**Kick-off: solar soil-sampling field rover**

Our crop-advice crews walk potato fields to take soil readings and leaf photographs. We want a solar-powered rover that drives along the furrow, stops, pushes a soil probe into the ground and photographs the plants. We build it for our own crews, ten a year.

**Targets**
- Width at most 430 mm when driving, the clear furrow between leaves. Height at most 1.0 m at any panel setting, to fit our vans.
- At most 20 kg, so that one person can lift it.
- 50 mm ground clearance, 0.5 m/s, slopes to 10°. At a row's end it must turn round within a 1.2 m circle.
- 12 V system; 4 h without sun at a mean draw of 45 W.
- Push the needle in to its full 52 mm at about 60° to the ground, ahead or up to 45° to either side. Tilled soil resists with up to 16 N.
- Carry a tool load of 0.15 kg, probe and mounting included, and pick up samples up to 40 mm wide.
- Panel set by hand, at least 30° both fore and aft.
- Detect obstacles ahead and to the sides; show readings to someone walking behind.
- A stop control at the rear that cuts power to everything that drives or handles.
- Dust, splashes and sun, up to 40 °C. The battery is swapped in the field with hand tools.

**Must fit what we stock**
- Solar panel 520 x 338 x 17 mm, 18 V, 30 W.
- Soil probe: body 13 x 35 mm, needle 3.5 x 52 mm, 3.3 V.
- Depot chargers: 12.6 V, 5 A, XT60 plug.

**Cost and making**
Aim for €3,500 a rover in parts and labour. A small sheet-metal and machine shop makes it. There is no money for moulds or dies, and its deburring tumbler takes nothing longer than 300 mm.

**Design reasoning**

## What the furrow and the soil ask

I size for the full 20 kg, 196 N.

- **Turning on the spot.** With wheelbase equal to track, each wheel must push about as hard as it scrubs: 0.6 x 196 / 4 = 29 N. On a 100 mm radius that is 2.9 N m, and 0.7 more where soft soil adds rolling resistance.
- **Climbing 10°.** With 0.15 rolling resistance: 196 x (0.17 + 0.15) = 63 N, or 1.6 N m a wheel.
- **Probing.** 16 N back along the needle, at 60° to the ground.
- **Energy.** 45 W for 4 h is 180 Wh.

## Choices that shape the rover

| Question | Chosen | Weighed against it | Why that loses |
|---|---|---|---|
| Steering | four driven wheels that skid | steered front wheels | With a 300 mm wheelbase and 30° lock, the rear axle's middle runs on a radius of 300 / tan 30° = 520 mm, so the outer front tyre alone sweeps a 1.5 m circle |
| Wheel support | bearings on a hollow spindle round the gearbox | wheel on the motor shaft | 29 N of scrub puts 2.9 N m of bending on an 8 mm shaft, and a bump three times that, all into the gearbox's bearings |
| Probing | six-servo arm | fixed plunger | It pushes well, but reaches one spot and picks up nothing |
| Panel | pivoted at mid-length on a yoke | hinged at one edge on the deck | It tilts one way only, and covers the deck's sensors |

Wheelbase and track are both 300 mm. The battery and arm sit on a nose ahead of the body, the power electronics sit between the axles, and the computer is in a closed body above.

## Wheels that spare their gearboxes

Each 12 V gear motor gives 3 N m rated at 60 rpm, and 6 N m peak. That is 0.63 m/s on 200 mm tyres, and somewhat less at the pack's 11.1 V.

The hub runs on two 45 x 58 x 7 bearings, 13.5 mm between centres. A quarter of the weight and the scrub load put about 310 N on the outer one, small for this size. A steel hexagon with 0.25 mm of float passes torque to the drive plate, so the shaft carries no wheel load. An M10 rod between opposite motor cans keeps the wheels upright.

## An arm of hobby servos

The cost aim decides this: standard servos, one cradle used five times and one U bracket used three times. Servos and pivot bearings are sealed kinds; they may cost more than open ones, but dust and splashes would get into those. Rated torque is taken as a third of stall.

| Axis | Needs, N m | Rated / stall, N m |
|---|---|---|
| Yaw | 0.26, arm level across a 10° slope | 0.33 / 1 |
| Shoulder | 1.4 holding; 16 N x 0.134 m = 2.1 pushing | 1.46 / 4.4 |
| Elbow | 0.9 holding; 16 x 0.078 = 1.2 pushing | 1.46 / 4.4 |
| Wrist pitch | 0.4 holding; 16 x 0.073 = 1.2 pushing | 0.97 / 2.9 |
| Wrist roll | under 0.1 | 0.33 / 1 |
| Grip | gives 0.33 / (2 x 0.030) = 5.5 N a jaw | 0.33 / 1 |

Holding figures use estimated link masses. Pushing takes the shoulder to half its stall torque and the wrist to two fifths, for about a second; the arm's own weight helps.

Each pitch joint runs between the servo's horn and a 3 x 8 x 4 ball bearing opposite, so the servo's output isn't bent. The yaw has the same bearing, but the shoulder sits on its horn, so servo and yaw fork share the arm's tilting moment. Alone, the fork would carry 16 N x 157 mm = 2.5 N m, about 175 MPa at its holes, against some 190 at yield. The roll servo's horn carries the hand alone, with 16 N x 26 mm = 0.4 N m. The forearm's L bracket has no help either. The needle's line passes 93 mm from its last screw hole, so 16 N gives 1.5 N m. On a section 20.8 wide and 2 thick that is 108 MPa.

The jaws move in parallel on geared cranks and open to 50 mm. The probe's holder is screwed to one finger, so the probe stays on without power.

## Panel, body and heat

The yoke is one 22 x 4 strip. A 1.9 kg panel at 3 g fore and aft bends each post with 28 N x 269 mm, or 23 MPa. The same 7.5 N m twists the strip's base outside its screw, with 72 MPa in shear against about 110 at yield. Sideways is the worst case: 7.5 N m across the 4 mm, beside the base's screw hole, gives up to 7500 / (17.5 x 4² / 6) = 161 MPa, against about 190. Wing nuts and friction washers hold the tilt. Two screw heads in the panel's frame meet the left post at 63° front low and 43° rear low.

The deck is acrylic, because the radio and positioning modules sit under it and metal would screen them. The body has no vents: 12 W over about 0.2 m² at 8 W/m²K warms it by some 8 K. Tray and rear panel are aluminium and carry much of that. Full sun on a dark side wall, 1000 W/m² x 0.04 m² = 40 W, can add 25 K. The walls need shade or a lighter colour, and the units' heat limits have to be checked.

Tray and rear panel have gaps of 0.2 mm round them, which would let splashes in, so both are bedded in silicone. The power case breathes through an 8 mm hole; a vent plug with a membrane, pressed in from inside, keeps dust and water out. The camera's board would be bare on the front wall, so a printed housing with an acrylic window covers it and its ribbon's slit. It hangs 20 mm above the battery's lid, which must rise 17.4 to come off over the pack's foam pad.

## Materials and processes at ten a year

| Pieces | Material | Process | What it asks |
|---|---|---|---|
| Rails, uprights | 6063-T6 | sawn, drilled in a jig | stock sections, straight cuts |
| Plates, brackets, yoke, links, fingers | 5052-H32 | laser; brake where bent | inside radius of one thickness, reliefs at bends |
| Spindles, hubs, drive plates, cans, rings | 6061-T6 | turned | bearing seats reached in one chucking |
| Drive dogs | C45 | sawn hexagon, broached | through bore |
| Rim halves | 5052-H32 | spun | one profile for all eight |
| Battery box and lid, power case | PETG | filament printing | flat base, few overhangs |
| Posts, camera mount and housing, stop housing | ASA | filament printing | inserts for threads |
| Probe holder | PA12 | powder printing | none for support |
| Walls, deck, camera window | acrylic | laser | flat pieces, cemented or on foam |

A mould costing several thousand euros would add hundreds to each rover in its first year, so every plastic piece we make is printed or laser-cut. Rails, yoke and chassis plate are too long for the tumbler, and the tray would just fill it; their edges are brushed.

## Supply, stop and cables

An 11.1 V, 20 Ah pack holds 222 Wh; nine tenths of it at 45 W lasts 4.4 h. The servos' 6.8 V converter gives 20 A, above the 18.4 A of all six stalled.

The rear button drops the stop relay, which feeds wheels and servos, and two brake relays that short the motors. The computer stays on. The button stands behind the display, within reach.

One loom joins the power case to the body. The arm's leads run outside its links, with a loose S over the nose for yaw. Bought units include a 2D lidar, board camera, 10.1 inch screen and charge controller.

## Assembly and service

1. Build the axles; lay on the bottom rails and chassis plate.
2. Bolt on the nose with the battery box and arm base.
3. Fit uprights, body, loom, display and top.
4. Add wheels, camera, arm and panel.
5. Slide in the power case from behind.

The power case comes out aft after two screws and seven plugs. The battery lifts out after two lid screws and one plug. It would have 2.6 mm to hop under its lid, so a foam pad on top of it fills the gap.

## Check against the brief

| Target | Verdict |
|---|---|
| Width 430 mm | met: 382 over the valve caps |
| Height 1.0 m | met: 896 with the panel at 63° |
| 20 kg | about 15 kg estimated; to be weighed |
| Clearance 50 mm | met: 61 under the hubs |
| 0.5 m/s, 10° | 0.63 m/s at 12 V, 0.58 at 11.1 V and less as the pack empties, and 1.6 of 3 N m by calculation; to be tested |
| Turning within 1.2 m | sweeps 1.07 m over the needle, arm raised ahead; 2.9 of 3 N m on firm level ground, peak torque on soft soil or a slope; to be tested |
| 12 V, 4 h | 4.4 h by calculation, the new brakes' coils not counted; to be tested |
| 52 mm at 60°, 16 N | reach met: at full depth the wrist's pivot is 191 mm from the shoulder's, of 197 possible, and the yaw turns 90° each way; force above the shoulder's and wrist's ratings, below stall; to be tested |
| 0.15 kg tool | 1.4 of 1.46 N m, little margin; to be tested |
| 40 mm samples | met only with the probe's holder unscrewed: jaws then open to 50; the crews must be asked whether that changeover suits them |
| Panel 30° both ways | met: 63° and 43°; grip in wind to be tested |
| Obstacles | missed for low ones at the sides: the lidar scans 415 mm above the ground, and the camera looks only ahead; the display hides about 60° astern. A distance sensor low on each side must be added, and tried among leaves; its kind, its view past the wheels and its lead to the controller have to be worked out |
| Leaf photographs | not shown: the fixed camera looks ahead, and the leaves stand at the sides; its field of view has to be worked out, and the camera turned if it misses them |
| Readings from behind | the screen faces aft; reading it in full sun from walking height is to be tested, and a brighter one fitted if that fails |
| Rear stop | met: cuts wheels and arm |
| Dust, splashes, 40 °C | to be tested, lidar, screen and switches included: battery box and power case have seals, the case's hole a membrane, the body's tray and rear panel a bed of silicone, the camera a housing, and the arm sealed servos and bearings. The pack's heat in its closed box has to be worked out, as its cells shouldn't be charged above about 45 °C |
| Battery swap | met: two screws and a plug |
| Stocked panel, probe, chargers | met: 520 x 338 x 17 panel, 13 x 35 probe, XT60 socket to a pack that is full at 12.6 V |
| €3,500 | not costed; hobby servos, shared brackets and no moulds serve it |

Two weak spots could hurt someone and must go. Shorted motors slow the rover on a slope but don't park it. Each gear motor needs a spring-applied brake that holds at least 196 x 0.174 x 0.1 / 2 = 1.7 N m at its wheel, as two wheels may carry nearly all on rough ground; room in the cans and the coils' draw have to be worked out. The arm sinks without power, so it is lowered first, but the stop button can't wait for that, and the needle may come down on a hand. Springs at shoulder, elbow and wrist pitch must carry the arm's weight, which then no longer helps a push. Its moments change with the pose, so it must be tried whether the gears' drag holds the difference everywhere, and the needle neither drops nor springs up.

The rest stays open as the table says. Hard dry ground, which the brief doesn't ask for, is beyond the rover, and the L bracket would yield at about 28 N on the needle, so the controller must stop a push before the servos stall. They report no load, so how it feels one has to be worked out.

The model that follows has no brakes, springs, side sensors, push limit or sun protection for its walls yet. It can't be released for building until they are in.

design.py (build123d, millimetres) builds the pieces and their assembly, and ends with product, the parts list, where each made piece names the folder of its shop programs. Its other words: bodies: what moves as one, the first standing still; joins: how the copies of a body hold; joints: a tree, each at 0 in the pose drawn; stops: copies that meet at the end of a range; loops: pins that close a linkage; couples: gears, screws, belts and cables; rolls: how it runs on the floor; cables: drawn only; order: each copy with the way it comes from, and how far; show: about six seconds of the product at work; along: threaded on before the wire is fixed; digs: goes into the ground; yearly: how many are made in a year; spec: the ratings, loads, sizes and flows of such a product; drives: what moves each axis; tools: tool points with their payload. Part 1 of 4:

FILE: design.py
"""Solar soil-sampling rover: four driven wheels, a six-servo arm with a soil probe, and a tilting panel.

+x is ahead, +y to the rover's left, z up from the ground.
"""

import math
from collections import defaultdict

from build123d import *


# Holes for screws, and the seats of pressed parts
CLEAR = {2.5: 2.8, 3: 3.4, 4: 4.5, 5: 5.5, 6: 6.6}
CLINCH = {3: (4.2, 6.3, 1.5), 4: (5.4, 7.9, 2)}  # hole, body, height
CLINCH_HOLE, INSERT_GROWTH, PILOT = CLINCH[3][0], 1, 2.3
LEAD_IN, FIT, HUB_FIT = 0.5, 0.02, 0.025  # a hub bearing's inner ring is FIT loose, and its outer ring HUB_FIT tight

# Frame
BAR, UPRIGHT_T, RAIL_T = 25, 3, 2
FRAME_X, RAIL_Y = 152, 100
LOW_Z, MID_Z, TOP_Z = 145, 256, 390
MID_NOSE, LOW_NOSE = 180, 245
LOW_TAIL = -177
JOINT_X = FRAME_X - BAR / 2
JOINT_Z = (LOW_Z + BAR / 2, MID_Z - BAR / 2, TOP_Z - BAR / 2)
BOLT_Y = 88
PLATE_Z = LOW_Z + RAIL_T
SHEET, PLATE = 2, 3
PLATE_Y = RAIL_Y - RAIL_T - 0.5
CHASSIS_FRONT, UPSTAND_X, UPSTAND_Y, UPSTAND_H = 147, (-96, 120), 82, 35
LOW_UPSTAND_H, SEAT_TAB = 20, (40, 16)  # the left upstand; width and height of the tab that the power case seats on
TAIL_NOTCH, CHASSIS_WINDOW, CHASSIS_WINDOW_X = (-126, 110), (64, 100), 66  # front edge and width; size; place
NOSE_WINDOW, NOSE_BOLT_X = (195, 32, 124), 234  # middle, length, width
GROMMETS = {"Can grommet": (18, 14, 3, 22, 1.5, 4), "Plate grommet": (12, 8, SHEET, 16, 2, 3), "Box grommet": (8, 5, 2.4, 11, 1.5, 4)}  # hole, bore, panel, flange, its thickness, cable
GROMMET_SKIN = 0.6  # pierced, it grips the cable and keeps dust and splashes out
MOTOR_LEAD_D, POWER_LEAD_D = 4, 4  # six cores; one core of 6 mm2
LEAD_D, LEAD_PITCH, LEADS = 2, 2.2, 7  # six servos and the probe
NOSE_TIE_X, NOSE_TIE_Y, TIE_HOLE = 174, (56, 75.2), 4  # the leads are tied down between two holes

# Wheels: 2.50-4 tyres on two-part rims. Their sizes run outward from the axle bracket's face.
AXLE_X, TRACK = (162, -138), 300
TYRE_R, TYRE_W, LUGS = 100, 60, 32
BEAD_R, RIM_R, RIM_T, RIM_W = 50.5, 60.5, 2, 22.5
VALVE_D, VALVE_PITCH, VALVE_HOLE = 7.7, 0.794, 9  # Schrader valve, thread 8V1
VALVE_STEM, VALVE_Z, VALVE_R, VALVE_OUT, VALVE_NUT = 6, 13, 33, 41, (39, 45)
RIM_PATH = [(11.2, RIM_T), (BEAD_R - RIM_T, RIM_T), (BEAD_R - RIM_T, RIM_W + RIM_T), (57, RIM_W + RIM_T), (RIM_R - 1.5, 27)]
RIM_BENDS = (6, 4, 4)
WHEEL_PCD, RIM_PCD, RIM_HEAD_ROOM = 68, 44, 8.5  # the inner bolts keep the halves shut when the wheel is off
EAR_Y, DRUM_D, STUD_X = 112, 78, 31
BRACKET_TOP, BRACKET_DEPTH = LOW_Z - TYRE_R, 36
WHEEL_Z = TRACK / 2 - EAR_Y
CAN_L, CAN_WALL, CAN_END, CAN_PCD, CAN_LEAD_R = 42, 2.5, 3, 68, 24.5  # a motor's plug passes the lead's hole
COLLAR_D, COLLAR_L, ROD_D, ROD_SEAT = 24, 25, 10, 15  # screwed on into one can, the tie rod lets the other drive go
ROD_L = 2 * (EAR_Y - PLATE - CAN_L - COLLAR_L + ROD_SEAT)
HUB_BEARING = (45, 58, 7)  # 6809-2RS C3: bore, outside, width
SPIGOT_D, FLANGE_T, SHOULDER_D, SEAT_Z, STACK_TOP, SPINDLE_BORE, MOTOR_Z = 46, 6, 48.5, 8.5, 29, 37, 25
NIP = 0.4  # the inner rings stand so far over the spindle's end, so that the retainer clamps them
HUB_RING, HUB_RING_ROOM = (54, 2), 1.5  # an O-ring presses the outer rings to the hub's lip, and seals the hub
SPINDLE_L, SPACER_L = STACK_TOP - NIP, STACK_TOP - SEAT_Z - 2 * HUB_BEARING[2]
HUB_Z, HUB_LIP_D, RETAINER_T, RETAINER_BORE = 7, 55, 3, 18
DRIVE_T, BOSS_D, BOSS_TOP = 3, 22, 50
DOG_AF, DOG_FLOAT, DOG_FIT = 14, 0.25, 0.04  # a steel hexagon on the shaft's flat floats in the drive plate, and passes torque only
DOG_SEAT_TOP, DOG_PILOT = 45.5, (14.5, 48)  # the end of the broached hexagon; diameter and end of its pilot hole
HUB_TOP = WHEEL_Z - RIM_T - DRIVE_T
GEARBOX, FLAT_MOTOR, ENCODER = (36, 39.5), (60, 19), (30, 6)  # diameter, length
MOTOR_BOSS, MOTOR_PCD, MOTOR_TAP = (22, 2.5), 28, 7  # the face of a 36 mm planetary gear motor
SHAFT_D, SHAFT_L, SHAFT_FLAT, SHAFT_CUT = 8, 20, 7, 15

# Blue power case between the axles: a drawer, which comes out aft when its two screws and its plugs are undone
CASE, CASE_WALL, CASE_FLOOR, CASE_BOSS, LID_SKIRT = (240, 159, 79), 2.4, 3, (12, 14), 14
CASE_Z = PLATE_Z + SHEET
CASE_NOSE = (16, 6)  # its front corners taper, and lead it between the upstands
CASE_RIB = (2.5, 19, 25)  # reach, bottom, top: it passes over the low upstand, and butts on the high one if the case is turned round
CASE_SCREWS, VENT_AT, VENT_D = [(-18, -4), (24, -4)], (50, 0), 8  # from below
VENT = (12, 1.5, 5, 0.3)  # the plug in the vent hole: flange, its thickness, bore, membrane; it is pressed in from inside, and ends short of the chassis plate
FLOOR_BOSS, CASE_SEAL_W = (10, 13), 5  # diameter, height
LID_SCREWS = [(x, j * (CASE[1] - CASE_BOSS[1]) / 2) for x in ((CASE_BOSS[0] - CASE[0]) / 2, -8, (CASE[0] - CASE_BOSS[0]) / 2 - CASE_NOSE[0]) for j in (-1, 1)]
STUB_D, STUB_H = 7, 7
DRIVER, DRIVER_X, DRIVER_HOLES = (44, 60), 90, (37, 53)
SERVO_BOARD, SERVO_BOARD_AT, SERVO_BOARD_HOLES = (76, 50), (5, 38), (68, 42)
CONVERTER, SERVO_CONVERTER, FUSE_BLOCK, STRIP, CHARGER = (46, 32, 18), (60, 48, 27), (64, 30, 24), (44, 18, 18), (104, 64, 30)  # body between the ears
EAR, EAR_T, RELAY, BRAKE_RELAY = 5, 2, (48, 28, 25), (40, 24, 20)
CONVERTER_AT, FUSE_AT, RELAY_AT, BRAKE_AT = (30, -40), (-63, -49), (-51, 3), {1: (75, 51), -1: (-72, 52)}
SENSE_FUSE, SENSE_FUSE_AT, MINI_BLADE = (22, 22, 20), (94, -48), (10.9, 3.8, 8.8)  # the holder, and the body of its mini blade fuse to ISO 8820-3
SERVO_HEADERS = [(23 - 14.5 * i, y) for i in range(3) for y in (17, 4)]
SERVO_PLUGS = {"supply": (20, -17), "probe": (-8, -19), "link": (-22, -19)}
SERVO_VOLTS = 6.8
STALL_AMPS = {"shoulder": 3.9, "yaw": 2.3, "elbow": 3.9, "wrist pitch": 3.7, "wrist roll": 2.3, "grip": 2.3}  # in the order of the sockets
# All plugs are on the rear and left walls, where a hand reaches their latches. Each: wall, place along it, height, ways
CASE_SOCKETS = {"battery": ("rear", -50, 58, 2), "loom": ("rear", -4, 58, 24), "rear right motor": ("rear", 20, 34, 6), "rear left motor": ("rear", 50, 34, 6),
                "arm": ("left", 60, 44, 24), "front left motor": ("left", 12, 44, 6), "front right motor": ("left", -28, 44, 6)}
PIN_PITCH, SOCKET_H, SOCKET_IN, SOCKET_OUT, PLUG_OUT = 4.2, 11.6, 9, 10, 20  # sealed two-row latching connectors of 4.2 pitch
POWER_PITCH, SOCKET_FLANGE, SOCKET_SEAL = 10, (2.5, 1.5), (1, 0.8)  # the battery's two poles; reach and thickness; free and squeezed
XT60, XT60_X, XT60_POLES = (16, 8, 16), -5, [(-3.6, 0), (3.6, 0)]

# Battery box on the nose: its lid plugs into the top, and the pack lifts out in place
BOX, BOX_X, BOX_WALL, BOX_LID_T, BOX_CORNER, BOX_EDGE = (77, 126, 102), 156, 2.4, 5, 3.5, 3
PILLAR_H, PILLAR_AF, PILLAR_STUD = 45, 7, 6
PILLARS = [(x, y) for x in (166, 221) for y in (-48, 48)]
BOX_Z = PLATE_Z + PLATE + PILLAR_H
BATTERY, BOX_FOAM = (69, 112, 74), (100, 60, 1.5)  # twenty-four 18650 cells; the pad in front of them, squeezed from 2
BOX_ROOM, BOX_RIM = (BOX[0] - 2 * BOX_WALL, BOX[1] - 2 * BOX_WALL), BOX[2] - BOX_LID_T
BOX_ROOM_R, BOX_SLEEPER, BOX_RIB, CELL_PLAY = 4, (10, 8.4), 3, 0.7
PACK_AT = (BOX[0] - BOX_WALL - BOX_FOAM[2] - BATTERY[0] / 2, (BOX_ROOM[1] - BATTERY[1]) / 2 - CELL_PLAY, BOX_SLEEPER[1])  # the leads run down on its right
SPIGOT_H, SPIGOT_WALL, SPIGOT_PLAY = 12, 3.5, 0.3
BOX_TONGUE, BOX_GROOVE = (1.2, 2), (1.4, 2.4)  # reach from the wall's inside, and height: the rim's tongue stands in a groove of the lid, so that the O-ring can't spread the walls
BOX_MOUTH = (LEAD_IN, 1.2)  # the lead-in for the O-ring: width, depth
BOX_CORD, BOX_CORD_ROOM, BOX_CORD_Z = 2.5, (1.8, 3.4), BOX_RIM - 8.7  # the lid's O-ring: cord; depth and width of its room
BOX_SCREWS = [(BOX[0] / 2 + i * 22, BOX_RIM - 4) for i in (-1, 1)]  # x, z, in the left wall
BOX_PORTS, PACK_PLUG_AT, PLUG_PAD = [(-55, 36), (-55, 22)], (34, 10), (20, 36, 2)  # y, z in the rear wall; x, y where the pack's XT60 pair parts; the foam under it
TOP_PAD_X, TOP_PAD = 57, (22, 80, BOX[2] - BOX_WALL - PACK_AT[2] - BATTERY[2])  # the foam between pack and lid, squeezed from 20, in front of the XT60 pair

# Body: each wall is four acrylic bands, with a seam between them. It is closed: its 12 W leave through tray, rear panel and walls.
BAND_H, BAND_T = 33, 3
WALL_X, WALL_Y = FRAME_X - SHEET, RAIL_Y - RAIL_T
DECK_Z = MID_Z + 4 * BAND_H
TRAY_Z = MID_Z + SHEET
POST = (2 * (WALL_X - JOINT_X), 20, DECK_Z - BAND_T - TRAY_Z)
POST_Y = WALL_Y - BAND_T - POST[1] / 2
REAR_SCREW_Y, REAR_SCREW_Z = 90, (272, 356)
GASKET_FREE, GASKET_T, DECK_NUT_ROOM = 1.5, 1, 12  # the deck lies over the walls on foam, and on the posts as stops; holes round the yoke's nuts
WALL_TOP = DECK_Z - BAND_T - GASKET_T
STOP_AT, ROCKERS_AT, LOOM_PORT, SCREEN_PORT = (16, 284), [(-27, 274), (-54, 274)], (58, 272), (62, 310)  # y, z
HOUSING, HOUSING_WALL, HOUSING_FACE, HOUSING_SCREWS, HOUSING_BOSS = (56, 50, 45), 2.4, 3, (46, 40), 9  # it stands the stop button out behind the display
STOP_WINDOW = (42, 20)
STOP_HOLE, ROCKER_HOLE, GLAND_HOLE = 22.3, 23, 16.2  # 22 mm push button, 23 mm round rocker, M16 gland
COMPUTER, COMPUTER_AT, COMPUTER_HOLES, STANDOFF_H = (85, 56), (60, -48), (58, 49), 8
THERMAL_PAD, HEAT_SINK = (48, 40), (44, 30, 16)  # under the computer, on the tray; on top of it
MAIN_BOARD, MAIN_BOARD_AT, MAIN_BOARD_HOLES, BOARD_T = (100, 64), (62, 42), (92, 56), 1.6
MAIN_PLUGS = {"supply": (-44, 10), "relay": (-44, -10), "loom": (8, -26), "usb": (51, 0), "Radio module": (-4, 26), "Positioning module": (13, 26), "Inertial module": (30, 26)}
PLUG_H, TERMINAL_H = 6, 10  # where a lead leaves a board's socket, and its screw terminal
CHARGER_AT, LOGIC_CONVERTER_AT, UPPER_STRIP_AT = (-52, 14), (-52, -68), (-112, 44)
MODULES = {"Positioning module": ((-70, 20), (36, 26, 9)), "Inertial module": ((110, 30), (22, 18, 4)), "Radio module": ((-40, -50), (43, 24, 6))}
LIDAR_X, LIDAR_BASE, LIDAR_HEAD, LIDAR_HOLES = 47, (74, 20), (65, 16), 44
LIDAR_CORNER, LIDAR_SEAM, LIDAR_SEAL = 22, 8, (2, 6)  # the foam strip under it lies between these two distances from its edge
CAMERA_AT, CAMERA_BOARD, CAMERA_HOLES, CAMERA_GAP, CAMERA_T = (-76.5, 343.4), 38, 30, 5, 1.6
CAMERA_RELIEF = (22, 2)  # room for the parts on the board's back
RIBBON_Y, RIBBON_SLOT = -66, (17, 0.6)
CAMERA_ROOM, CAMERA_SKIN, CAMERA_COVER_L = (19.3, 24.6), 2, 56  # the housing's room: reach to the sides and up, and down past the tripod foot; its wall; its length
PLUG_AT, PLUG_D, SADDLE_Y = (-115, -62), 12, (20, 42)

# Display and the loom in front of it
CORNER_GAP = 0.3  # between two flanges of a folded pan
PAN, PAN_T, PAN_TOP, PAN_Y, PAN_LEAN = (244, 150, 10), 1.5, (-159, 464), 27, 11.5
SCREEN, SCREEN_PLUG, SCREEN_PLUG_AT = (240.6, 142, PAN[2] - PAN_T), (16, 9), (-50, -58)
BEZEL_T, SCREEN_SCREW = 1.5, (-52, 6.5)  # the dark rim behind the pan; y and z of a screw in each side
HANGER_W, HANGER_TOP, HANGER_LEGS, HANGER_PITCH = 70, 372, (22, 44), 44
HANGER_SCREW_Z, PAN_STUD_Z = 358, 338  # a straight driver reaches the studs under the front leg
LOOM_D, LOOM_BORE, LOOM_PITCH = 15, 11.5, 19
CLIP_T, CLIP_W, CLIP_REACH, CLIP_HOLE = 1.4, 12, 15.5, 5.3  # 15 mm nylon P-clip
LOOM_X, LOOM_Y, LOOM_LOW_Y = -FRAME_X - CLIP_T - LOOM_D / 2, -REAR_SCREW_Y - CLIP_REACH, CLIP_REACH - REAR_SCREW_Y
LOOM_STEP_Z = (288, 340)  # between its two clips it steps in behind the body
LOOM_CENTRE, LOOM_R, LOOM_BEND, LOOM_LEAN, LOOM_ENDS = (8, 252), 180, 35, 3.5, (262, 345)
LOOM_ANGLES = (math.degrees(math.acos((LOOM_Y + LOOM_BEND - LOOM_CENTRE[0]) / (LOOM_R - LOOM_BEND))), 50)

# Solar panel and yoke
PANEL, PANEL_TILT, PANEL_WALL, PANEL_LIP, PANEL_FLANGE, GLASS_T = (520, 338, 17), 30, 1.5, 8, 16, 4
GLASS_ROOM, GLASS_BED = 1.2, 0.4
CELL, CELLS, CELL_GAP = (51, 77), (9, 4), 2.5
JUNCTION_BOX, JUNCTION_X = (64, 56, 26), -178
PIVOT_X, PIVOT_Z, PIVOT_UP = -5, 659, 5.7  # the bolt stands PIVOT_UP above the frame's back, so that the flange keeps its head from turning
YOKE_W, YOKE_T, FRICTION_T = 22, 4, 1
YOKE_Y = PANEL[1] / 2 + FRICTION_T + YOKE_T
SOLAR_LEAD_D, POST_TIE_Z = 5, (450, 595)
PANEL_RANGE = (-73, 33)  # at each end a screw head in the frame's left side meets the post, 5 degrees short of display and lidar
STOP_SCREW_HEAD = 8.5
PANEL_STOPS = [way * (YOKE_W + STOP_SCREW_HEAD) / 2 / math.cos(math.radians(PANEL_TILT + end)) for way, end in zip((-1, 1), PANEL_RANGE)]

# Standard servo, about its output, with the ears' underside at 0
SERVO_L, SERVO_W, SERVO_UP, SERVO_DOWN, SERVO_AX = 40.4, 20, 10, 26.7, 10.1
SERVO_EARS, SERVO_EAR_T, SERVO_HOLES, SERVO_HOLE, SERVO_LEAD_Z = 54.5, 2.5, (49.5, 10), 4.4, -22.7
SERVO_SHELL, SERVO_BOOT, SERVO_CASE_SCREWS = (-20, -3), (1, 3.6), (34.4, 14)
EYELET = (3.1, SERVO_HOLE - 0.1, 6.5, 0.4)  # it centres each ear on its screw: bore, outside, flange, its thickness
SPLINE_D, HORN_D, HORN_T, HORN_TOP, HORN_PCD = 5.9, 20, 2.5, 17, 14

# Arm brackets
KIT_HOLE, KIT_EYE = 3.2, 8
U_W, U_L, U_INSIDE, FORK_L, U_SPARE = 25, 51, 51, 43, (18, 34)
U_MID = HORN_TOP - U_INSIDE / 2
CRADLE_L, CRADLE_WALL, CRADLE_FLOOR, CRADLE_WING, CRADLE_TONGUE, CRADLE_GAP = 58, 16, -32.5, -20, 3, 41.4
ELBOW_L, L_W = 44, 24
PIVOT_BEARING, PIVOT_FIT, PIVOT_SHIM = (3, 8, 4), 0.01, 0.5  # F693-2RS, with a 9.5 x 1 flange; how tight it sits; the shim under its inner ring
TIE_X, TIE_W, TIE_T = 42, 2.5, 1
YAW_X, YAW_Z = 264, 192
BUNDLE = [(U_INSIDE / 2 + SHEET + LEAD_D / 2, LEAD_PITCH * k) for k in range(-2, 3)]  # y, z of the leads on a link's left leg
LEAD_TURN_X, LEAD_DROP = 36, 14  # past the upper arm's tie they stay flat and pass under its pivot screw, so that they clear the battery box as the arm swings left
SLACK_X, SLACK_Z = (204, 230), (176, 201)  # over the nose plate those leads lie in a loose S, which pays out as the arm swings right
FOOT_L, FOOT_BOLT_X, FOOT_BOLTS = 33, 226, 38
SHOULDER_ANGLE, FOREARM_ANGLE, WRIST_ANGLE = 56.5, 48.5, -51.5

# Gripper, about the roll horn's face
PALM_Z, PALM_TAB, HORN_WINDOW, PALM_SPACER = -8, 20, 21, 10
CRANK_AT, LINK_AT, LINK_L, LINK_W, GRIP_ANGLE, GRIP_OPEN = (22, 14), (42, 5), 30, 8.5, 10, 56
MODULE, TEETH, BACKLASH = 2, 14, 0.3
LINK_BORE, BUSH_PLAY, BUSH_FLANGE = 5, 0.05, (8, 2.5)  # the links' eyes are reamed
BUSH_END_PLAY = 0.2  # the washer clamps the bush, and leaves a link of the thickest sheet free
BUSH_D, BUSH_L = LINK_BORE - BUSH_PLAY, SHEET + BUSH_END_PLAY
JAW_L, FINGER_HOLES = 44, [(31, -8.5), (39.5, -8.5)]
PROBE, NEEDLE, PROBE_AT, PROBE_TILT = (13, 35), (3.5, 52), (82, 4), 16  # diameter, length
HOLDER_X, HOLDER_Y, HOLDER_WALL = (78, 98), -15, 2.4
JAW_GROOVE, JAW_FLANK, JAW_LIP = (0.6, 3), 15, 3.5  # the left jaw wedges in the holder's tang: depth behind and before its edge; angle; lip under it
GRIP_X = CRANK_AT[0] + LINK_L * math.cos(math.radians(GRIP_ANGLE))
GRIP_Y = LINK_L * math.sin(math.radians(GRIP_ANGLE))

UP = (Align.CENTER, Align.CENTER, Align.MIN)
DOWN = (Align.CENTER, Align.CENTER, Align.MAX)
FLIP = Rot(180, 0, 0)


def polar(r, angle):
    return r * math.cos(math.radians(angle)), r * math.sin(math.radians(angle))


def ring(pcd, count=4, start=0):
    return [polar(pcd / 2, start + 360 * k / count) for k in range(count)]


def grid(pitch, at=(0, 0)):
    return [(at[0] + i * pitch[0] / 2, at[1] + j * pitch[1] / 2) for i in (-1, 1) for j in (-1, 1)]


def ears(size, at=(0, 0), turn=0):
    """The two screw holes of a unit with an ear at each end."""
    return [(at[0] + x, at[1] + y) for x, y in ring(size[0] + 2 * EAR, 2, turn)]


def between(x, y):
    """A rectangle from x[0] to x[1] and y[0] to y[1], as corner points."""
    return [(x[0], y[0]), (x[1], y[0]), (x[1], y[1]), (x[0], y[1])]


def socket_width(ways):
    return POWER_PITCH + 12 if ways == 2 else PIN_PITCH * (ways / 2 - 1) + 7.2


def outline(points, plane=Plane.XY, radius=0):
    """A polygon on a plane, with its corners rounded."""
    with BuildSketch(plane) as shape:
        with BuildLine():
            Polyline(*points, close=True)
        make_face()
        if radius:
            fillet(shape.vertices(), radius)
    return shape.sketch


def folded(path, t, plane, radii=None):
    """The section of a sheet that lies left of the path, bent at each corner with one thickness as inside radius."""
    path = [Vector(p) for p in path]
    ways = [(b - a).normalized() for a, b in zip(path, path[1:])]
    left = [Vector(-w.Y, w.X) for w in ways]
    far = [p + (a + b) * (t / (1 + a.dot(b))) for p, a, b in zip(path, [left[0], *left], [*left, left[-1]])]
    with BuildSketch(plane) as section:
        with BuildLine():
            Polyline(*path, *far[::-1], close=True)
        make_face()
        for k, r in enumerate(radii or [t] * (len(path) - 2), 1):
            outer, inner = (path[k], far[k]) if ways[k - 1].cross(ways[k]).Z > 0 else (far[k], path[k])
            fillet(section.vertices().sort_by_distance(outer)[0], r + t)
            fillet(section.vertices().sort_by_distance(inner)[0], r)
    return section.sketch


def rounded(size, radius, z=0, at=(0, 0), inset=0):
    """A rectangle with round corners at a height, drawn in by inset all round."""
    with BuildSketch(Plane.XY.offset(z)) as shape:
        with Locations(at):
            RectangleRounded(size[0] - 2 * inset, size[1] - 2 * inset, radius - inset)
    return shape.sketch


def border(size, radius, insets, z=0):
    """The strip between two insets of such a rectangle."""
    with BuildSketch(Plane.XY.offset(z)) as strip:
        for inset, mode in zip(insets, (Mode.ADD, Mode.SUBTRACT)):
            RectangleRounded(size[0] - 2 * inset, size[1] - 2 * inset, radius - inset, mode=mode)
    return strip.sketch


def discs(points, d, plane=Plane.XY):
    """Circles on a plane, for a pattern of holes or bosses."""
    with BuildSketch(plane) as pattern:
        with Locations(*points):
            Circle(d / 2)
    return pattern.sketch


def through(points, d, plane=Plane.XY, reach=400):
    """Cuts a pattern of holes square to the plane out of the piece that is being built."""
    extrude(discs(points, d, plane), reach, both=True, mode=Mode.SUBTRACT)


def turned(profile):
    """Revolves a closed (radius, z) profile about z."""
    revolve(outline(profile, Plane.XZ), Axis.Z)


def block(x, y, z, mode=Mode.ADD):
    """A box between the given limits."""
    extrude(outline(between(x, y), Plane.XY.offset(z[0])), z[1] - z[0], dir=(0, 0, 1), mode=mode)


def sleeve_profile(outside, bore, z0, z1, edge=0.3):
    """A ring with its outer edges broken: the outside and the inside, each from z1 down to z0."""
    return [(outside / 2 - edge, z1), (outside / 2, z1 - edge), (outside / 2, z0 + edge), (outside / 2 - edge, z0)], [(bore / 2, z1), (bore / 2, z0)]


# Turned pieces: the outside and the inside, as (radius, z) from the top down
R_DRUM, R_SEAT, R_BORE = DRUM_D / 2, (HUB_BEARING[0] - FIT) / 2, (HUB_BEARING[1] - HUB_FIT) / 2
PLATE_SPIGOT_Z = STACK_TOP + HUB_RING_ROOM
SPINDLE = ([(R_SEAT - LEAD_IN, SPINDLE_L), (R_SEAT, SPINDLE_L - LEAD_IN), (R_SEAT, SEAT_Z), (SHOULDER_D / 2, SEAT_Z), (SHOULDER_D / 2, FLANGE_T), (R_DRUM - LEAD_IN, FLANGE_T), (R_DRUM, FLANGE_T - LEAD_IN),
            (R_DRUM, LEAD_IN), (R_DRUM - LEAD_IN, 0), (SPIGOT_D / 2, 0), (SPIGOT_D / 2, LEAD_IN - PLATE), (SPIGOT_D / 2 - LEAD_IN, -PLATE)],
           [(MOTOR_BOSS[0] / 2 + 0.05, SPINDLE_L), (MOTOR_BOSS[0] / 2 + 0.05, MOTOR_Z), (SPINDLE_BORE / 2, MOTOR_Z), (SPINDLE_BORE / 2, LEAD_IN - PLATE), (SPINDLE_BORE / 2 + LEAD_IN, -PLATE)])
HUB = (sleeve_profile(DRUM_D, 0, HUB_Z, HUB_TOP, LEAD_IN)[0],
       [(R_BORE + LEAD_IN, HUB_TOP), (R_BORE, HUB_TOP - LEAD_IN), (R_BORE, SEAT_Z), (HUB_LIP_D / 2, SEAT_Z), (HUB_LIP_D / 2, HUB_Z)])
DRIVE_PLATE = ([(BOSS_D / 2 - 1, BOSS_TOP), (BOSS_D / 2, BOSS_TOP - 1), (BOSS_D / 2, HUB_TOP + DRIVE_T), (R_DRUM - LEAD_IN, HUB_TOP + DRIVE_T), (R_DRUM, HUB_TOP + DRIVE_T - LEAD_IN),
                (R_DRUM, HUB_TOP + LEAD_IN), (R_DRUM - LEAD_IN, HUB_TOP), (R_BORE - 0.03, HUB_TOP), (R_BORE - 0.03, PLATE_SPIGOT_Z + 0.3), (R_BORE - 0.33, PLATE_SPIGOT_Z)],
               [(0, BOSS_TOP), (0, DOG_PILOT[1]), (DOG_PILOT[0] / 2, DOG_PILOT[1]), (DOG_PILOT[0] / 2, HUB_TOP + 1), (DOG_PILOT[0] / 2 + 1, HUB_TOP), (R_BORE - 3, HUB_TOP), (R_BORE - 3, PLATE_SPIGOT_Z)])
CAN = ([(R_DRUM - LEAD_IN, 0), (R_DRUM, -LEAD_IN), (R_DRUM, 1 - CAN_L), (R_DRUM - 1, -CAN_L), (COLLAR_D / 2, -CAN_L), (COLLAR_D / 2, 1 - CAN_L - COLLAR_L), (COLLAR_D / 2 - 1, -CAN_L - COLLAR_L)],
       [(R_DRUM - CAN_WALL, 0), (R_DRUM - CAN_WALL, CAN_END - CAN_L), (ROD_D / 2, CAN_END - CAN_L), (ROD_D / 2, LEAD_IN - CAN_L - COLLAR_L), (ROD_D / 2 + LEAD_IN, -CAN_L - COLLAR_L)])
INNER_SPACER = sleeve_profile(SHOULDER_D, HUB_BEARING[0] + 0.2, 0, SPACER_L)
OUTER_SPACER = sleeve_profile(HUB_BEARING[1] - 0.2, HUB_LIP_D - 1, 0, SPACER_L)
RETAINER = sleeve_profile(SHOULDER_D, RETAINER_BORE, 0, RETAINER_T)
BUSH = ([(BUSH_D / 2 - 0.2, BUSH_FLANGE[1] + BUSH_L), (BUSH_D / 2, BUSH_FLANGE[1] + BUSH_L - 0.2), (BUSH_D / 2, BUSH_FLANGE[1]), (BUSH_FLANGE[0] / 2, BUSH_FLANGE[1]), (BUSH_FLANGE[0] / 2, 0)],
        [(KIT_HOLE / 2, BUSH_FLANGE[1] + BUSH_L), (KIT_HOLE / 2, 0)])
DOG_CORNER = DOG_AF / 2 / math.cos(math.pi / 6)
DOG = sleeve_profile(2 * DOG_CORNER + 0.4, 0, 0, SHAFT_CUT, 1.2)[0]
HUB_TAP = (12, 15)  # thread depth, hole depth


# ---------------------------------------------------------------- frame

# Each rail: its ends, the way its upright leg points, how far the flange's holes lie from the heel, and those holes as (x, screw)
RAILS = {"top": ((-FRAME_X, FRAME_X), -1, RAIL_Y - BOLT_Y, [(PIVOT_X, 4)]),
         "middle": ((-FRAME_X, MID_NOSE), -1, RAIL_Y - POST_Y, [(-JOINT_X, 4), (JOINT_X, 4)]),
         "bottom": ((LOW_TAIL, LOW_NOSE), 1, RAIL_Y - BOLT_Y, [*((x + i * STUD_X, 5) for x in AXLE_X for i in (-1, 1)), (NOSE_BOLT_X, 4)])}


def rail_layout(level, side):
    """A rail as it lies on the saw, legs along +y and +z: its ends, the leg's holes as (x, z, d) and the flange's as (x, y, d)."""
    ends, up, gauge, holes = RAILS[level]
    ahead = -side * up
    return sorted(ahead * x for x in ends), [(i * JOINT_X, BAR / 2, CLEAR[4]) for i in (-1, 1)], [(ahead * x, gauge, CLEAR[d]) for x, d in holes]


def rail(level, side):
    (x0, x1), leg, flange = rail_layout(level, side)
    with BuildPart() as angle:
        extrude(outline([(0, 0), (BAR, 0), (BAR, RAIL_T), (RAIL_T, RAIL_T), (RAIL_T, BAR), (0, BAR)], Plane.YZ.offset(x0)), x1 - x0, dir=(1, 0, 0))
        for x, z, d in leg:
            through([(x, z)], d, Plane.XZ)
        for x, y, d in flange:
            through([(x, y)], d)
    return angle.part


def make_top_rail_right():
    return rail("top", -1)


def make_top_rail_left():
    return rail("top", 1)


def make_middle_rail_right():
    return rail("middle", -1)


def make_middle_rail_left():
    return rail("middle", 1)


def make_bottom_rail_right():
    return rail("bottom", -1)


def make_bottom_rail_left():
    return rail("bottom", 1)


def make_upright():
    with BuildPart() as upright:
        Box(BAR, UPRIGHT_T, TOP_Z - LOW_Z, align=UP)
        through([(0, z - LOW_Z) for z in JOINT_Z], CLEAR[4], Plane.XZ)
    return upright.part


def axle_studs(*xs):
    return [(x, j * BOLT_Y) for x in xs for j in (-1, 1)]


CHASSIS_STUDS = axle_studs(AXLE_X[1] - STUD_X, AXLE_X[1] + STUD_X, AXLE_X[0] - STUD_X)
NOSE_STUDS = axle_studs(AXLE_X[0] + STUD_X)
FOOT_HOLES = [(FOOT_BOLT_X, SERVO_AX + j * FOOT_BOLTS / 2) for j in (-1, 1)]


def make_chassis_plate():
    flat, root, half = UPSTAND_Y - 2 * SHEET, CASE[0] / 2 - SHEET, SEAT_TAB[0] / 2
    with BuildPart() as plate:
        with BuildSketch() as flat_plate:
            add(outline(between((LOW_TAIL, CHASSIS_FRONT), (-PLATE_Y, PLATE_Y)), radius=4))
            for j in (-1, 1):
                add(outline(between((UPSTAND_X[0] - SHEET, UPSTAND_X[1] + SHEET), sorted((j * flat, j * RAIL_Y)))), mode=Mode.SUBTRACT)
                with Locations((UPSTAND_X[0] - SHEET / 2, j * flat), (UPSTAND_X[1] + SHEET / 2, j * flat)):
                    SlotCenterToCenter(SHEET, SHEET, rotation=90, mode=Mode.SUBTRACT)  # bend reliefs
            add(outline(between((LOW_TAIL - BAR, TAIL_NOTCH[0]), (-TAIL_NOTCH[1] / 2, TAIL_NOTCH[1] / 2)), radius=10), mode=Mode.SUBTRACT)
            fillet(flat_plate.vertices().group_by(Axis.X)[0].sort_by(lambda corner: abs(corner.Y))[:2], 4)
        extrude(amount=SHEET)
        channel = [(-UPSTAND_Y, UPSTAND_H), (-UPSTAND_Y, 0), (UPSTAND_Y, 0), (UPSTAND_Y, LOW_UPSTAND_H)]
        extrude(folded(channel, SHEET, Plane.YZ.offset(UPSTAND_X[0])), UPSTAND_X[1] - UPSTAND_X[0], dir=(1, 0, 0))
        with BuildSketch():
            with GridLocations(2 * CHASSIS_WINDOW_X, 0, 2, 1):
                RectangleRounded(*CHASSIS_WINDOW, 10)
            add(outline(between((root, CHASSIS_FRONT), (-half - SHEET, half + SHEET))))  # the front motors' leads rise where the tab is cut from
            with Locations(*[(root, j * (half + SHEET / 2)) for j in (-1, 1)]):
                SlotCenterToCenter(SHEET, SHEET)
        extrude(amount=SHEET, mode=Mode.SUBTRACT)
        extrude(folded([(root - SHEET, 0), (root + 2 * SHEET, 0), (root + 2 * SHEET, SEAT_TAB[1])], SHEET, Plane.XZ), half, both=True)
        through(CHASSIS_STUDS, CLEAR[5])
        through(CASE_SCREWS, CLEAR[3])
    return plate.part


def make_nose_plate():
    with BuildPart() as plate:
        with BuildSketch():
            add(outline(between((CHASSIS_FRONT + 1, LOW_NOSE), (-PLATE_Y, PLATE_Y)), radius=3))
            with Locations((NOSE_WINDOW[0], 0)):
                RectangleRounded(*NOSE_WINDOW[1:], 5, mode=Mode.SUBTRACT)
        extrude(amount=PLATE)
        through(NOSE_STUDS, CLEAR[5])
        through([*PILLARS, *FOOT_HOLES, *axle_studs(NOSE_BOLT_X)], CLEAR[4])
        through([(NOSE_TIE_X, y) for y in NOSE_TIE_Y], TIE_HOLE)
    return plate.part


def make_yoke():
    top = PIVOT_Z - TOP_Z + YOKE_W / 2
    with BuildPart() as yoke:
        extrude(folded([(-YOKE_Y, top), (-YOKE_Y, 0), (YOKE_Y, 0), (YOKE_Y, top)], YOKE_T, Plane.YZ), YOKE_W / 2, both=True)
        fillet(yoke.edges().filter_by(Axis.Y).group_by(Axis.Z)[-1], YOKE_W / 2 - 2)
        through([(0, PIVOT_Z - TOP_Z)], 5.3, Plane.XZ)
        through(axle_studs(0), CLEAR[4])
    return yoke.part


# ---------------------------------------------------------------- wheels

def make_axle_bracket():
    with BuildPart() as bracket:
        extrude(folded([(BRACKET_TOP, -BRACKET_DEPTH), (BRACKET_TOP, 0), (-R_DRUM, 0)], PLATE, Plane.YZ), R_DRUM, both=True)
        with BuildSketch():
            Circle(R_DRUM)
            Rectangle(DRUM_D, BRACKET_TOP, align=(Align.CENTER, Align.MIN))
        extrude(amount=-BRACKET_DEPTH, mode=Mode.INTERSECT)
        fillet(bracket.edges().filter_by(Axis.Y).group_by(Axis.Z)[0], 4)
        through([(0, 0)], SPIGOT_D + 0.3)
        through(ring(CAN_PCD, start=45), CLEAR[4])
        through([(i * STUD_X, BOLT_Y - EAR_Y) for i in (-1, 1)], 5, Plane.XZ)
    return bracket.part


def make_spindle():
    with BuildPart() as spindle:
        turned(SPINDLE[0] + SPINDLE[1][::-1])
        through(ring(CAN_PCD, start=45), 4)
        through(ring(MOTOR_PCD, start=45), CLEAR[3])
    return spindle.part


def make_hub():
    with BuildPart() as hub:
        turned(HUB[0] + HUB[1][::-1])
        extrude(discs(ring(WHEEL_PCD), 5, Plane.XY.offset(HUB_TOP)), -HUB_TAP[0], mode=Mode.SUBTRACT)
        extrude(discs(ring(WHEEL_PCD), 4.2, Plane.XY.offset(HUB_TOP)), -HUB_TAP[1], mode=Mode.SUBTRACT)
    return hub.part


def make_drive_plate():
    with BuildPart() as plate:
        turned(DRIVE_PLATE[0] + DRIVE_PLATE[1][::-1])
        through(ring(WHEEL_PCD), CLEAR[5])
        through(ring(RIM_PCD, start=45), RIM_HEAD_ROOM)
        hexagon(DOG_AF + DOG_FLOAT, HUB_TOP, DOG_SEAT_TOP - HUB_TOP, Mode.SUBTRACT)
    return plate.part


def make_drive_dog():
    """Its bore has the motor shaft's flat, toward +x."""
    with BuildPart() as dog:
        turned([(0, SHAFT_CUT), *DOG, (0, 0)])
        hexagon(DOG_AF, 0, SHAFT_CUT, Mode.INTERSECT)
        with BuildSketch():
            Circle((SHAFT_D + DOG_FIT) / 2)
            add(outline(between((SHAFT_FLAT - (SHAFT_D - DOG_FIT) / 2, SHAFT_D), (-SHAFT_D, SHAFT_D))), mode=Mode.SUBTRACT)
        extrude(amount=SHAFT_CUT, mode=Mode.SUBTRACT)
    return dog.part


def make_motor_can():
    with BuildPart() as can:
        turned(CAN[0] + CAN[1][::-1])
        through(ring(CAN_PCD, start=45), CLEAR[4])
        through([(0, CAN_LEAD_R)], GROMMETS["Can grommet"][0])
    return can.part


def make_inner_spacer():
    with BuildPart() as spacer:
        turned(INNER_SPACER[0] + INNER_SPACER[1][::-1])
    return spacer.part


def make_outer_spacer():
    with BuildPart() as spacer:
        turned(OUTER_SPACER[0] + OUTER_SPACER[1][::-1])
    return spacer.part


def make_retainer():
    with BuildPart() as retainer:
        turned(RETAINER[0] + RETAINER[1][::-1])
        with Locations(*[(x, y, RETAINER_T) for x, y in ring(MOTOR_PCD, start=45)]):
            CounterSinkHole(CLEAR[3] / 2, SUNK_HEAD / 2, counter_sink_angle=90)
    return retainer.part


def make_tie_rod():
    with BuildPart() as rod:
        Cylinder(ROD_D / 2, ROD_L, align=DOWN)
        chamfer(rod.edges().group_by(Axis.Z)[0], LEAD_IN)
    return rod.part


def rim_section():
    return folded(RIM_PATH[::-1], RIM_T, Plane.XZ, RIM_BENDS[::-1])


def make_rim_half():
    with BuildPart() as rim:
        revolve(rim_section(), Axis.Z)
        through(ring(WHEEL_PCD, start=45), CLEAR[5])
        through(ring(RIM_PCD), CLEAR[4])
        extrude(discs([(0, VALVE_Z)], VALVE_HOLE, Plane.YZ), RIM_R, mode=Mode.SUBTRACT)
    return rim.part


# ---------------------------------------------------------------- cases

# The units in the power case: piece, place, turn, screw holes, thickness under the screws
CASE_UNITS = [*(("Motor driver", (i * DRIVER_X, 0), 90 - 90 * i, grid(DRIVER_HOLES), BOARD_T) for i in (1, -1)), ("Servo board", SERVO_BOARD_AT, 0, grid(SERVO_BOARD_HOLES), BOARD_T),
              ("Servo converter", CONVERTER_AT, 0, ears(SERVO_CONVERTER), EAR_T), ("Fuse block", FUSE_AT, 0, ears(FUSE_BLOCK), EAR_T), ("Stop relay", RELAY_AT, 90, ears(RELAY), EAR_T),
              *(("Brake relay", at, 0, ears(BRAKE_RELAY), EAR_T) for at in BRAKE_AT.values()), ("Sense fuse", SENSE_FUSE_AT, 0, ears(SENSE_FUSE), EAR_T)]
CASE_STUBS = [(Pos(*at) * Rot(0, 0, turn) * Pos(*hole)).position for name, at, turn, holes, thick in CASE_UNITS for hole in holes]


def socket_plane(wall, along_it, z):
    """A place on the rear or left wall of the power case, z pointing out and y up."""
    return Plane((-CASE[0] / 2, along_it, z), (0, -1, 0), (-1, 0, 0)) if wall == "rear" else Plane((along_it, CASE[1] / 2, z), (-1, 0, 0), (0, 1, 0))


def case_plan(z=0, wall=0):
    """The power case's outline; with a wall, the room inside it, less the bosses of the lid's screws."""
    x, y = CASE[0] / 2, CASE[1] / 2
    side = [(-x, -y), (x - CASE_NOSE[0], -y), (x, CASE_NOSE[1] - y)]
    with BuildSketch(Plane.XY.offset(z)) as plan:
        add(outline([*side, *((u, -v) for u, v in side[::-1])], radius=4))
        if wall:
            offset(amount=-wall, kind=Kind.INTERSECTION)
            with Locations(*LID_SCREWS):
                Rectangle(*CASE_BOSS, mode=Mode.SUBTRACT)
    return plan.sketch


def make_power_case():
    """Its rim lies one squeezed gasket under the collars that the lid is screwed to."""
    length, width, height = CASE
    reach, low, top = CASE_RIB
    with BuildPart() as case:
        extrude(case_plan(), height - GASKET_T, dir=(0, 0, 1))
        chamfer(case.edges().group_by(Axis.Z)[0], SHEET)
        extrude(case_plan(CASE_FLOOR, CASE_WALL), height, dir=(0, 0, 1), mode=Mode.SUBTRACT)
        rib = [(width / 2, low), (width / 2 + reach, low + reach), (width / 2 + reach, top), (width / 2, top)]
        extrude(outline(rib, Plane.YZ), length / 2 - CASE_NOSE[0] - SHEET, both=True)
        extrude(discs(CASE_STUBS, STUB_D, Plane.XY.offset(CASE_FLOOR)), STUB_H)
        extrude(discs(CASE_STUBS, PILOT, Plane.XY.offset(CASE_FLOOR + STUB_H)), -STUB_H - 1.6, mode=Mode.SUBTRACT)
        extrude(discs(LID_SCREWS, STUB_D, Plane.XY.offset(height)), -GASKET_T)
        extrude(discs(LID_SCREWS, 3 + INSERT_GROWTH, Plane.XY.offset(height)), -8, mode=Mode.SUBTRACT)
        extrude(discs(CASE_SCREWS, FLOOR_BOSS[0]), FLOOR_BOSS[1])
        extrude(discs(CASE_SCREWS, 3 + INSERT_GROWTH), 8, mode=Mode.SUBTRACT)
        with Locations(*[(x, y, 8) for x, y in CASE_SCREWS]):  # pointed roofs print without support
            Cone((3 + INSERT_GROWTH) / 2, 0, 3, align=UP, mode=Mode.SUBTRACT)
        through([VENT_AT], VENT_D)
        for *place, ways in CASE_SOCKETS.values():
            with BuildSketch(socket_plane(*place)):
                Rectangle(socket_width(ways) + 0.4, SOCKET_H + 0.4)
            extrude(amount=CASE_WALL + 0.5, both=True, mode=Mode.SUBTRACT)
    return case.part


def make_case_gasket():
    """Drawn at its free thickness; the case's rim presses a third into it."""
    with BuildPart() as gasket:
        extrude(case_plan(), GASKET_FREE, dir=(0, 0, 1))
        extrude(case_plan(0, CASE_SEAL_W), GASKET_FREE, dir=(0, 0, 1), mode=Mode.SUBTRACT)
        through(LID_SCREWS, STUB_D + 0.5)
    return gasket.part


def make_case_lid():
    y = CASE[1] / 2 + 2 * SHEET
    with BuildPart() as lid:
        extrude(folded([(y, SHEET - LID_SKIRT), (y, SHEET), (-y, SHEET), (-y, SHEET - LID_SKIRT)], SHEET, Plane.YZ), CASE[0] / 2, both=True)
        fillet(lid.edges().filter_by(Axis.Y).group_by(Axis.Z)[0], 3)
        through(LID_SCREWS, CLEAR[3])
    return lid.part


def make_battery_box():
    """The pack stands on two sleepers, against ribs behind it and on its right."""
    depth, width, height = BOX
    middle, y = (depth / 2, 0), BOX_ROOM[1] / 2
    ribs = (BOX_WALL, PACK_AT[2] + BATTERY[2] - 5)
    with BuildPart() as box:
        extrude(rounded(BOX, BOX_CORNER, 0, middle), BOX_RIM)
        chamfer(box.edges().group_by(Axis.Z)[0], 0.4)
        extrude(rounded(BOX_ROOM, BOX_ROOM_R, BOX_RIM, middle, -BOX_TONGUE[0]), BOX_TONGUE[1])
        extrude(rounded(BOX_ROOM, BOX_ROOM_R, BOX_WALL, middle), height, mode=Mode.SUBTRACT)
        mouth = box.faces().sort_by(Axis.Z)[-1]
        chamfer(mouth.inner_wires()[0].edges(), *BOX_MOUTH, reference=mouth)
        for x in {px - BOX_X for px, py in PILLARS}:
            block((x - BOX_SLEEPER[0] / 2, x + BOX_SLEEPER[0] / 2), (-y - 1, y + 1), (BOX_WALL, BOX_SLEEPER[1]))
        for j in (-1, 1):
            block((BOX_WALL, PACK_AT[0] - BATTERY[0] / 2), (j * 35 - BOX_RIB / 2, j * 35 + BOX_RIB / 2), ribs)
        for x in (48, 65):
            block((x - BOX_RIB / 2, x + BOX_RIB / 2), (-y, PACK_AT[1] - BATTERY[1] / 2), ribs)
        extrude(discs([(px - BOX_X, py) for px, py in PILLARS], 4 + INSERT_GROWTH), 7, mode=Mode.SUBTRACT)
        extrude(discs(BOX_SCREWS, CLEAR[3], Plane.XZ), -width, mode=Mode.SUBTRACT)
        hole, flange = GROMMETS["Box grommet"][0], GROMMETS["Box grommet"][3]
        extrude(discs(BOX_PORTS, hole, Plane.YZ), BOX_WALL, mode=Mode.SUBTRACT)
        extrude(discs(BOX_PORTS, flange + 0.1, Plane.YZ.offset(BOX_WALL)), BOX_ROOM_R, mode=Mode.SUBTRACT)  # flat seats in the corner
    return box.part


def make_battery_lid():
    """Its spigot hangs from z = 0, the box's rim, and carries the O-ring."""
    screws, y = [(x - BOX[0] / 2, z - BOX_RIM) for x, z in BOX_SCREWS], BOX_ROOM[1] / 2 - SPIGOT_PLAY
    with BuildPart() as lid:
        extrude(rounded(BOX, BOX_CORNER), BOX_LID_T)
        fillet(lid.edges().group_by(Axis.Z)[-1], BOX_EDGE)
        extrude(rounded(BOX_ROOM, BOX_ROOM_R, inset=-BOX_GROOVE[0]), BOX_GROOVE[1], mode=Mode.SUBTRACT)
        chamfer(lid.faces().sort_by(Axis.Z)[0].inner_wires()[0].edges(), LEAD_IN)
        extrude(rounded(BOX_ROOM, BOX_ROOM_R, -SPIGOT_H, inset=SPIGOT_PLAY), SPIGOT_H + BOX_GROOVE[1])
        chamfer(lid.edges().group_by(Axis.Z)[0], LEAD_IN)
        extrude(rounded(BOX_ROOM, BOX_ROOM_R, -SPIGOT_H, inset=SPIGOT_PLAY + SPIGOT_WALL), SPIGOT_H + BOX_LID_T - BOX_WALL, mode=Mode.SUBTRACT)
        extrude(border(BOX_ROOM, BOX_ROOM_R, (0, BOX_CORD_ROOM[0]), BOX_CORD_Z - BOX_RIM), BOX_CORD_ROOM[1] / 2, both=True, mode=Mode.SUBTRACT)
        for x, z in screws:
            block((x - 4.5, x + 4.5), (y - 9, y - SPIGOT_WALL), (z - 4.5, BOX_LID_T - BOX_WALL))
        extrude(discs(screws, 3 + INSERT_GROWTH, Plane.XZ.offset(-y)), 7.5, mode=Mode.SUBTRACT)
    return lid.part


# ---------------------------------------------------------------- body

def make_corner_post():
    with BuildPart() as post:
        Box(*POST, align=UP)
        chamfer(post.edges().filter_by(Axis.Z), 1)
        through([(0, JOINT_Z[2] - TRAY_Z)], 4 + INSERT_GROWTH, Plane.XZ)
        through([(REAR_SCREW_Y - POST_Y, z - TRAY_Z) for z in REAR_SCREW_Z], 4 + INSERT_GROWTH, Plane.YZ)
        extrude(discs([(0, 0)], 4 + INSERT_GROWTH), 9, mode=Mode.SUBTRACT)
    return post.part


TOP_BAND_H = WALL_TOP - MID_Z - 3 * BAND_H


def band(length, height=BAND_H, holes=(), notch=None):
    """A wall band lying flat, its lower edge on the x axis."""
    with BuildPart() as strip:
        block((-length / 2, length / 2), (0, height), (0, BAND_T))
        if holes:
            through(holes, CLEAR[4])
        if notch:
            block((notch - RIBBON_SLOT[0] / 2, notch + RIBBON_SLOT[0] / 2), (BAND_H - RIBBON_SLOT[1], BAND_H), (0, BAND_T), Mode.SUBTRACT)
    return strip.part


def make_side_band():
    return band(2 * WALL_X)


def make_top_side_band():
    return band(2 * WALL_X, TOP_BAND_H, [(i * JOINT_X, JOINT_Z[2] - MID_Z - 3 * BAND_H) for i in (-1, 1)])


def make_front_band():
    return band(2 * WALL_Y)


def make_top_front_band():
    return band(2 * WALL_Y, TOP_BAND_H)


def make_camera_band():
    """The camera's ribbon passes through a slit in its upper edge."""
    return band(2 * WALL_Y, notch=RIBBON_Y)


def make_camera_mount():
    with BuildPart() as mount:
        with BuildSketch():
            RectangleRounded(CAMERA_BOARD, CAMERA_BOARD, 2)
        extrude(amount=CAMERA_GAP)
        with BuildSketch(Plane.XY.offset(CAMERA_GAP)):
            Rectangle(CAMERA_RELIEF[0], CAMERA_BOARD)
            Rectangle(CAMERA_BOARD, CAMERA_RELIEF[0])
        extrude(amount=-CAMERA_RELIEF[1], mode=Mode.SUBTRACT)
        through(grid((CAMERA_HOLES, CAMERA_HOLES)), 2.5 + INSERT_GROWTH)
    return mount.part


def camera_cover(grow):
    """The camera's room as seen from ahead, grown all round."""
    half, low = CAMERA_ROOM
    return between((-half - grow, half + grow), (-low - grow, half + grow))


def make_camera_housing():
    """Its open end lies on z = 0, against the front wall, round the camera and its ribbon's slit."""
    with BuildPart() as housing:
        extrude(outline(camera_cover(CAMERA_SKIN), radius=3), CAMERA_COVER_L)
        extrude(outline(camera_cover(0), radius=1), CAMERA_COVER_L, mode=Mode.SUBTRACT)
    return housing.part


def make_camera_window():
    """Of clear acrylic."""
    with BuildPart() as window:
        extrude(outline(camera_cover(CAMERA_SKIN), radius=3), BAND_T)
    return window.part


INSIDE = (2 * WALL_X - 0.4, 2 * (WALL_Y - BAND_T) - 0.4)
ROOF = ((-FRAME_X, WALL_X + BAND_T), (0.2 - WALL_Y, WALL_Y - 0.2))
POSTS = grid((2 * JOINT_X, 2 * POST_Y))

TRAY_NUTS = [*ears(CHARGER, CHARGER_AT, 90), *ears(CONVERTER, LOGIC_CONVERTER_AT), *ears(STRIP, UPPER_STRIP_AT, 90)]
REAR_SCREWS = [(j * REAR_SCREW_Y, z) for j in (-1, 1) for z in REAR_SCREW_Z]
HANGER_SCREWS = [(PAN_Y + j * HANGER_PITCH / 2, HANGER_SCREW_Z) for j in (-1, 1)]


def make_deck():
    with BuildPart() as deck:
        block(*ROOF, (0, BAND_T))
        through(axle_studs(PIVOT_X), DECK_NUT_ROOM)
        through(grid((LIDAR_HOLES, LIDAR_HOLES), (LIDAR_X, 0)), CLEAR[3])
        through([(LIDAR_X, 0), PLUG_AT], PLUG_D + 0.3)
    return deck.part


def make_tray():
    with BuildPart() as tray:
        extrude(outline(between((-INSIDE[0] / 2, INSIDE[0] / 2), (-INSIDE[1] / 2, INSIDE[1] / 2)), radius=2), SHEET)
        through(POSTS, CLEAR[4])
        through([*TRAY_NUTS, *grid(COMPUTER_HOLES, COMPUTER_AT), *grid(MAIN_BOARD_HOLES, MAIN_BOARD_AT)], CLINCH_HOLE)
    return tray.part


def make_rear_panel():
    """Lying flat: x is the rover's y, and y the height above the ground."""
    with BuildPart() as panel:
        extrude(outline(between((-WALL_Y + 0.2, WALL_Y - 0.2), (MID_Z + 0.2, WALL_TOP)), radius=2), SHEET)
        through(REAR_SCREWS, CLEAR[4])
        extrude(rounded(STOP_WINDOW, 3, 0, STOP_AT), SHEET, mode=Mode.SUBTRACT)
        through(grid(HOUSING_SCREWS, STOP_AT), CLEAR[3])
        through(ROCKERS_AT, ROCKER_HOLE)
        through([LOOM_PORT], GLAND_HOLE)
        through([SCREEN_PORT], GROMMETS["Plate grommet"][0])
        through(HANGER_SCREWS, CLEAR[4])
    return panel.part


def make_stop_housing():
    """Its open end lies on z = 0, against the rear panel."""
    with BuildPart() as housing:
        extrude(rounded(HOUSING, 4), HOUSING[2])
        chamfer(housing.edges().group_by(Axis.Z)[-1], 1.2)
        with BuildSketch():
            add(rounded(HOUSING, 4, inset=HOUSING_WALL))
            with Locations(*grid(HOUSING_SCREWS)):
                Rectangle(HOUSING_BOSS, HOUSING_BOSS, mode=Mode.SUBTRACT)
        extrude(amount=HOUSING[2] - HOUSING_FACE, mode=Mode.SUBTRACT)
        extrude(discs(grid(HOUSING_SCREWS), 3 + INSERT_GROWTH), 8, mode=Mode.SUBTRACT)
        through([(0, 0)], STOP_HOLE)
    return housing.part


def pan_x(z):
    """Where the pan's front face lies at a height."""
    return PAN_TOP[0] - (PAN_TOP[1] - z) * math.tan(math.radians(PAN_LEAN))


PAN_STUDS = [(i * HANGER_PITCH / 2, PAN[1] / 2 - (PAN_TOP[1] - PAN_STUD_Z) / math.cos(math.radians(PAN_LEAN))) for i in (-1, 1)]
PAN_PLANE = Plane((pan_x(PAN_TOP[1] - polar(PAN[1] / 2, PAN_LEAN)[0]), 0, PAN_TOP[1] - polar(PAN[1] / 2, PAN_LEAN)[0]), (0, -1, 0), (-polar(1, PAN_LEAN)[0], 0, polar(1, PAN_LEAN)[1]))


def make_display_pan():
    x, y, depth = PAN[0] / 2, PAN[1] / 2, PAN[2]
    bend = 2 * PAN_T
    with BuildPart() as pan:
        extrude(folded([(-x, depth), (-x, 0), (x, 0), (x, depth)], PAN_T, Plane.XZ), y - bend - PAN_T, both=True)
        extrude(folded([(-y, depth), (-y, 0), (y, 0), (y, depth)], PAN_T, Plane.YZ), x - bend - PAN_T, both=True)
        for i in (-1, 1):  # above their bends, the flanges run on into the corners
            block(sorted((i * x, i * (x - PAN_T))), (PAN_T + CORNER_GAP - y, y - PAN_T - CORNER_GAP), (bend + 1, depth))
            block((PAN_T + CORNER_GAP - x, x - PAN_T - CORNER_GAP), sorted((i * y, i * (y - PAN_T))), (bend + 1, depth))
        through(PAN_STUDS, 4)
        through([SCREEN_SCREW], CLEAR[2.5], Plane.YZ)
        with BuildSketch():
            with Locations(SCREEN_PLUG_AT):
                RectangleRounded(SCREEN_PLUG[0] + 2, SCREEN_PLUG[1] + 2, 1.5)
        extrude(amount=PAN_T, mode=Mode.SUBTRACT)
    return pan.part


def make_display_hanger():
    front, rear = (HANGER_TOP - leg for leg in HANGER_LEGS)
    with BuildPart() as hanger:
        extrude(folded([(-FRAME_X, front), (-FRAME_X, HANGER_TOP), (pan_x(HANGER_TOP), HANGER_TOP), (pan_x(rear), rear)], SHEET, Plane.XZ), HANGER_W / 2, both=True)
        through([(y - PAN_Y, z) for y, z in HANGER_SCREWS], CLINCH[4][0], Plane.YZ.offset(-FRAME_X), 2 * SHEET)
        through(PAN_STUDS, CLEAR[4], PAN_PLANE, 2 * SHEET)
    return hanger.part


# ---------------------------------------------------------------- arm

HORN_R = HORN_PCD / 2
CRADLE_EYES = [(-HORN_R, U_MID), (HORN_R, U_MID), (0, CRADLE_WING)]
CRADLE_CORNERS = grid((2 * HORN_PCD, HORN_PCD), (0, U_MID))
CRADLE_HOLES = [*((i * HORN_PCD, U_MID) for i in (-1, 0, 1)), *grid((HORN_PCD, HORN_PCD), (0, U_MID)), *CRADLE_CORNERS, *grid((SERVO_HOLES[0], 5.5), (0, -13))]
